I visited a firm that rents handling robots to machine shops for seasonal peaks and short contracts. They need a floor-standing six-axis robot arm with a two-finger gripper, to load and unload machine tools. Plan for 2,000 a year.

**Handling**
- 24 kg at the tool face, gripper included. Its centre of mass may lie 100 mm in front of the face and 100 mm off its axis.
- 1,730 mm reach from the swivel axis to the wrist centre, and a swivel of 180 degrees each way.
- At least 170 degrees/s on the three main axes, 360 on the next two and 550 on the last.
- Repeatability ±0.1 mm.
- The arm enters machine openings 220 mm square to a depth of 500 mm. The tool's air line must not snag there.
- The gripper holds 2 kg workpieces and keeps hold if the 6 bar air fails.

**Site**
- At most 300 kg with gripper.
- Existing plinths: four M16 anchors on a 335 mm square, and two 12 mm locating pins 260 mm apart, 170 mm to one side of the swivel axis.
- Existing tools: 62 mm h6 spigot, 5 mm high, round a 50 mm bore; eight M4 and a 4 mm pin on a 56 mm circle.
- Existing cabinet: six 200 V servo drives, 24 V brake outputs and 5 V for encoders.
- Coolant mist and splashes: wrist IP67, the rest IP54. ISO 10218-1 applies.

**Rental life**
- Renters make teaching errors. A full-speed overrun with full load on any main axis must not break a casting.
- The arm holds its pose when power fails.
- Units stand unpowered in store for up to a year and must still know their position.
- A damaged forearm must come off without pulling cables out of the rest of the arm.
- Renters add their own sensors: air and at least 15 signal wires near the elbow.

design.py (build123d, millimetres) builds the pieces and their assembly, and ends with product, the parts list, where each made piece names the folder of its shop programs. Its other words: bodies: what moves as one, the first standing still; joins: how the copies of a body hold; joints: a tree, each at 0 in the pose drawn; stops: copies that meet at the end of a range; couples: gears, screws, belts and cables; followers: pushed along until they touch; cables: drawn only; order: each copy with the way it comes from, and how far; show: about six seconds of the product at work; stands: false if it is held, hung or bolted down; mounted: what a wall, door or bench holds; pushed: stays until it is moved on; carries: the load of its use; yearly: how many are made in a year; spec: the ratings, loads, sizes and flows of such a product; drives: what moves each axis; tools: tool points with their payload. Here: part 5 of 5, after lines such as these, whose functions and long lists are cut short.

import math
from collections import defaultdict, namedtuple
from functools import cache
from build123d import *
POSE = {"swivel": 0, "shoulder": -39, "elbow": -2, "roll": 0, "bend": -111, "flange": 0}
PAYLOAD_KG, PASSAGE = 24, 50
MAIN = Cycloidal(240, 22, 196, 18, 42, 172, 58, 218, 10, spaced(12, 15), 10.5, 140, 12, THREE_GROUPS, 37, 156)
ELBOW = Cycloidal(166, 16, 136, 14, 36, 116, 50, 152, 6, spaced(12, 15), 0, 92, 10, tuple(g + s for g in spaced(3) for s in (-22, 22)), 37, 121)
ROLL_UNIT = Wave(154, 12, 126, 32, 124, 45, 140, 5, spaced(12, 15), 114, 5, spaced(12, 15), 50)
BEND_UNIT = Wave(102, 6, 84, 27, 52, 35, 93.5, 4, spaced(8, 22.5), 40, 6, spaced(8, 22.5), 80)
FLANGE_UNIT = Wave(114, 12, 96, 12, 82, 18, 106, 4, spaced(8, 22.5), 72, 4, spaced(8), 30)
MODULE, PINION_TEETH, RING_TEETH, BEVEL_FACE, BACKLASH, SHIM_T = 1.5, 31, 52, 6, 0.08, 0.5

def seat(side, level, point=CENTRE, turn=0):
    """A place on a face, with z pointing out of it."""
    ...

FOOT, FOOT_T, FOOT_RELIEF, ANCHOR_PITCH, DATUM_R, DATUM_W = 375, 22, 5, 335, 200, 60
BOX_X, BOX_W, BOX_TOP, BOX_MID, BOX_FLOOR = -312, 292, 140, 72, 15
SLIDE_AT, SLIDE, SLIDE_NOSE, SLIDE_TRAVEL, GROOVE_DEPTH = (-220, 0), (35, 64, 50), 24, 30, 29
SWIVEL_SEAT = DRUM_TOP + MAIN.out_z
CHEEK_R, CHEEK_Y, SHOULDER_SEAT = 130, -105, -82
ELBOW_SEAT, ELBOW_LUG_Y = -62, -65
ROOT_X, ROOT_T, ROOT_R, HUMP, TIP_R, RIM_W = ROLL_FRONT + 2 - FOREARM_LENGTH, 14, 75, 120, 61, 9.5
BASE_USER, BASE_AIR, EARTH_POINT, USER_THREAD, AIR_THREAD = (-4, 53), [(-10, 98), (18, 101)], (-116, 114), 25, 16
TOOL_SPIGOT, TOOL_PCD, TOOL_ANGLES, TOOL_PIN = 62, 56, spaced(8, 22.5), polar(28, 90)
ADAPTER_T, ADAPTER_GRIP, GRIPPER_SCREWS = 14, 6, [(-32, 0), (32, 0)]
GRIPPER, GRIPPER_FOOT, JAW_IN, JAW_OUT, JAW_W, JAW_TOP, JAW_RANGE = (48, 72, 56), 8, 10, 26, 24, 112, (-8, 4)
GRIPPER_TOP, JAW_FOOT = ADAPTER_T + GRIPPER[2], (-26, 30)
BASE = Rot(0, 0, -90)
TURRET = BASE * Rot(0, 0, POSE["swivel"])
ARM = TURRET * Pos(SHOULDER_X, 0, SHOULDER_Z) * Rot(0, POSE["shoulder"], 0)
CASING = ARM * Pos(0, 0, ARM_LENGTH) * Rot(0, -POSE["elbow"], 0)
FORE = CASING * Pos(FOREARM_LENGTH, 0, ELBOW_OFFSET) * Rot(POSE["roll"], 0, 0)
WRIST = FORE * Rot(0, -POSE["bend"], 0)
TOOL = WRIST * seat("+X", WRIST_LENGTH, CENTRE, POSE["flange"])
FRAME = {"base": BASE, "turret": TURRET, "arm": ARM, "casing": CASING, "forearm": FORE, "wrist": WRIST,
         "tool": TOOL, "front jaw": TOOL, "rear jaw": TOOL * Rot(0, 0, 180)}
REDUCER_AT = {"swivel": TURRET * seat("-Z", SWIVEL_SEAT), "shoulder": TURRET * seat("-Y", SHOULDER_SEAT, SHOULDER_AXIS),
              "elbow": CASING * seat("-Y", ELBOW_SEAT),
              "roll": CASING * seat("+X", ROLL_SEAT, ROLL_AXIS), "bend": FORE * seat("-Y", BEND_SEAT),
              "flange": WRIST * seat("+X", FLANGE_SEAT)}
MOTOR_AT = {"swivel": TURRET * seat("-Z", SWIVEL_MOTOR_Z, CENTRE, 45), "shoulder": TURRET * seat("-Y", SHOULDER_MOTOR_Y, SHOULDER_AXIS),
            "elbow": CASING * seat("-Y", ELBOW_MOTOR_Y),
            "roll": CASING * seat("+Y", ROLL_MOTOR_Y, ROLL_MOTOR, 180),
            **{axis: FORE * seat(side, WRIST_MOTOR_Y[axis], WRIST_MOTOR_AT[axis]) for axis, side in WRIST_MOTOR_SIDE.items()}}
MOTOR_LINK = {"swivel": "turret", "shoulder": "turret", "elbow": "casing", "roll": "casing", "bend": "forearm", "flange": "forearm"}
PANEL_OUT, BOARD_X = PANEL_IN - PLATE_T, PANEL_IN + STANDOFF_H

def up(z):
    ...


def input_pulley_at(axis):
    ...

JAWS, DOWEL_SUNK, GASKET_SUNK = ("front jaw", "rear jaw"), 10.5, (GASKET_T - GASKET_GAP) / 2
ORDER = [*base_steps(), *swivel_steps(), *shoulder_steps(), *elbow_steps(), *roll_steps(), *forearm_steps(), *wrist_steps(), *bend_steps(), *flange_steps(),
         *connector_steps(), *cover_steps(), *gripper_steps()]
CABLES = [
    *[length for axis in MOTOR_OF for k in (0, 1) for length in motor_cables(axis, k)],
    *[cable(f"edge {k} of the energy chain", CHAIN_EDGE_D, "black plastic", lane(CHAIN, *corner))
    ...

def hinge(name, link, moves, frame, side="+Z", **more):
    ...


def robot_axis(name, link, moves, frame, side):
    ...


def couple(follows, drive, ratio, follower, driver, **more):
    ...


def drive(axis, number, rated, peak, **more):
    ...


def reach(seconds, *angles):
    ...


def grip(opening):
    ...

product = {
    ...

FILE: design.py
    "joints": [
        robot_axis("swivel", "base", "turret", TURRET * up(SWIVEL_SEAT), "+Z"),
        robot_axis("shoulder", "turret", "arm", ARM * Pos(0, SHOULDER_SEAT, 0), "+Y"),
        robot_axis("elbow", "arm", "casing", CASING * Pos(0, ELBOW_SEAT, 0), "-Y"),
        robot_axis("roll", "casing", "forearm", FORE * Pos(ROOT_X, 0, 0), "+X"),
        robot_axis("bend", "forearm", "wrist", WRIST, "-Y"),
        robot_axis("flange", "wrist", "tool", TOOL, "+Z"),
        *[hinge(f"{axis} rotor", MOTOR_LINK[axis], f"{axis} rotor", MOTOR_AT[axis]) for axis in POSE],
        hinge("roll input", "casing", "roll input", REDUCER_AT["roll"]),
        hinge("bend input", "forearm", "bend input", input_pulley_at("bend")),
        hinge("flange input", "wrist", "flange input", REDUCER_AT["flange"]),
        hinge("mitre shaft", "wrist", "mitre shaft", input_pulley_at("flange")),
        {**hinge("stop slide", "base", "stop slide", BASE * seat("+Z", BOX_TOP - GROOVE_DEPTH / 2, SLIDE_AT), "+Y", range=[-SLIDE_TRAVEL, SLIDE_TRAVEL]), "type": "slide"},
        *[{**hinge(jaw, "tool", jaw, FRAME[jaw] * up(GRIPPER_TOP), "+Y", range=list(JAW_RANGE)), "type": "slide"} for jaw in JAWS],
    ],
    "stops": [*[{"joint": "stop slide", "at": way * SLIDE_TRAVEL, "between": [f"Crush tube-{k}", "Base-1"]} for k, way in enumerate((1, -1), 1)],
              *[{"joint": jaw, "at": end, "between": [f"Gripper jaw-{k}", "Gripper body-1"]} for k, jaw in enumerate(JAWS, 1) for end in JAW_RANGE]],
    "followers": [{"joint": "stop slide", "between": ["Stop slide-1", "Turret-1"], "pushed": True}],
    "couples": [
        couple("swivel rotor", "swivel", MAIN.ratio, "Main reducer input gear-1", "Main reducer crank-1", unit=True),
        couple("shoulder rotor", "shoulder", -MAIN.ratio, "Main reducer input gear-2", "Main reducer crank-4", unit=True),
        couple("elbow rotor", "elbow", -ELBOW.ratio, "Elbow reducer input gear-1", "Elbow reducer crank-1", unit=True),
        couple("roll input", "roll", -ROLL_UNIT.ratio, "Roll wave generator-1", "Roll reducer output-1", unit=True),
        couple("roll rotor", "roll input", RING_TEETH / PINION_TEETH, "Roll pinion-1", "Roll bevel ring-1"),
        couple("bend input", "bend", BEND_UNIT.ratio, "Bend wave generator-1", "Bend reducer output-1", unit=True),
        {"follows": "bend rotor", "drive": "bend input", "between": ["Pulley-2", "Pulley-1"], "belt": "Bend belt-1"},
        couple("flange input", "flange", -FLANGE_UNIT.ratio, "Flange wave generator-1", "Flange reducer output-1", unit=True),
        # The mitre shaft's turn is counted from the wrist body. The bend adds its own turn to the belt's, a thirtieth of it at the flange
        couple("mitre shaft", "flange input", -1, "Mitre shaft-1", "Mitre ring-1"),
        {"follows": "flange rotor", "drive": "mitre shaft", "between": ["Pulley-3", "Large pulley-1"], "belt": "Flange belt-1"},
    ],
    # Motor torque x ratio x efficiency: swivel and shoulder 9.8 x 156 x 0.8, elbow 5.4 x 121 x 0.75, roll 1.27 x 83.9 x 0.66,
    # bend 1.27 x 80 x 0.62, flange 1.27 x 50 x 0.5; each is within its reducer's rating. The bend also holds a thirtieth of the flange's torque.
    # At full speed the roll motor makes 5,730 rpm, the bend motor 5,470, and the flange motor 5,170, or 5,280 with the bend at full speed too.
    # The bevel gears' 0.08 of play is 0.24 arcmin at the flange and 0.14 at the roll.
    # The gripper holds pieces of about 2 kg, with or without air: its pads carry 2 x 150 x 0.6 = 180 N. The payload is the flange's.
    "drives": [drive("swivel", 1, 1220, 3050), drive("shoulder", 2, 1220, 3050), drive("elbow", 1, 490, 1225),
               drive("roll", 1, 70, 190), drive("bend", 2, 63, 137), drive("flange", 3, 31, 68, **{"with": "bend"}),
               *[{"joint": jaw, "by": ["Gripper body-1", f"Gripper jaw-{k}"], "rated": 150, "peak": 150, "speed": 100} for k, jaw in enumerate(JAWS, 1)]],
    "tools": [{"on": "Tool flange-1", "at": list(TOOL.position), "payload_kg": PAYLOAD_KG}],
    # The cabinet (2.0 kVA, left out) holds the six servo drives, the brake outputs, the gripper's valve and the two-channel stop
    # circuit, whose contactors cut the drives and let the brakes fall in.
    # Rails: 200 V three-phase from the drives, through the power socket: swivel and shoulder 15 A (38 A peak), elbow 7 A (18 A peak),
    #          roll, bend and flange 2.8 A (8.5 A peak);
    #        24 V from the brake outputs, through the power socket: 0.8 A for each large brake, 0.3 A for each small one;
    #        5 V 1 A from the cabinet, sensed at the signal socket, through the encoder supply board's fuse: 4.9 V at the farthest encoder;
    #        3.6 V from the battery, through that board to the encoders' backup inputs: 3.3 V and 0.15 mA in all while the cabinet is off.
    #          The board's lead takes both to the six encoder cables at the socket.
    # Each axis: its motor and brake cable (U, V, W, earth, brake pair) joins that axis's drive and brake output to the motor's first
    #          plug; its encoder cable (supply pair, battery pair, data pair) joins the drive's encoder input to the second.
    # Two leads bond the connector plate and the base to the power socket's earth pin; the motors' earth cores bond the links that carry them,
    # and the junction plate through its couplers' shells.
    # The user cable and both air lines end at the user plate. From the first line, which the gripper's valve switches, a hose takes the air on
    # through the hollow wrist to the gripper; the second brings the renter's equipment air straight from the 6 bar supply.
    "cables": CABLES,
    "order": ORDER,
    "show": [grip(JAW_RANGE[1]), reach(1.2, -50, 20, -5, 0, -65, 0), reach(0.7, -50, 42, -14, 0, -34, 0), grip(JAW_RANGE[0]),
             reach(1.3, 10, -10, 15, 150, 50, 240), reach(1.3, 70, 35, -18, 0, -37, 90), grip(JAW_RANGE[1]), reach(1.2, *POSE.values())],
    "spec": {"grams": 270000,
             "mates": [["Tool flange-1", f"PCD {TOOL_PCD}"], ["Base-1", f"holes {ANCHOR_PITCH}"]],
             "flows": [{"of": "air", "bar": 6, "bore": 3, "in": list((BASE * Pos(PANEL_OUT - 10, *BASE_AIR[0])).position),
                        "out": list((TOOL * up(ADAPTER_T + 9)).position)}]},
    "carries": [{"on": ["Tool flange-1"], "newtons": round(9.81 * PAYLOAD_KG)}],
    "stands": False,
    "mounted": ["Base-1"],  # by four M16 anchors, which belong to the foundation
}
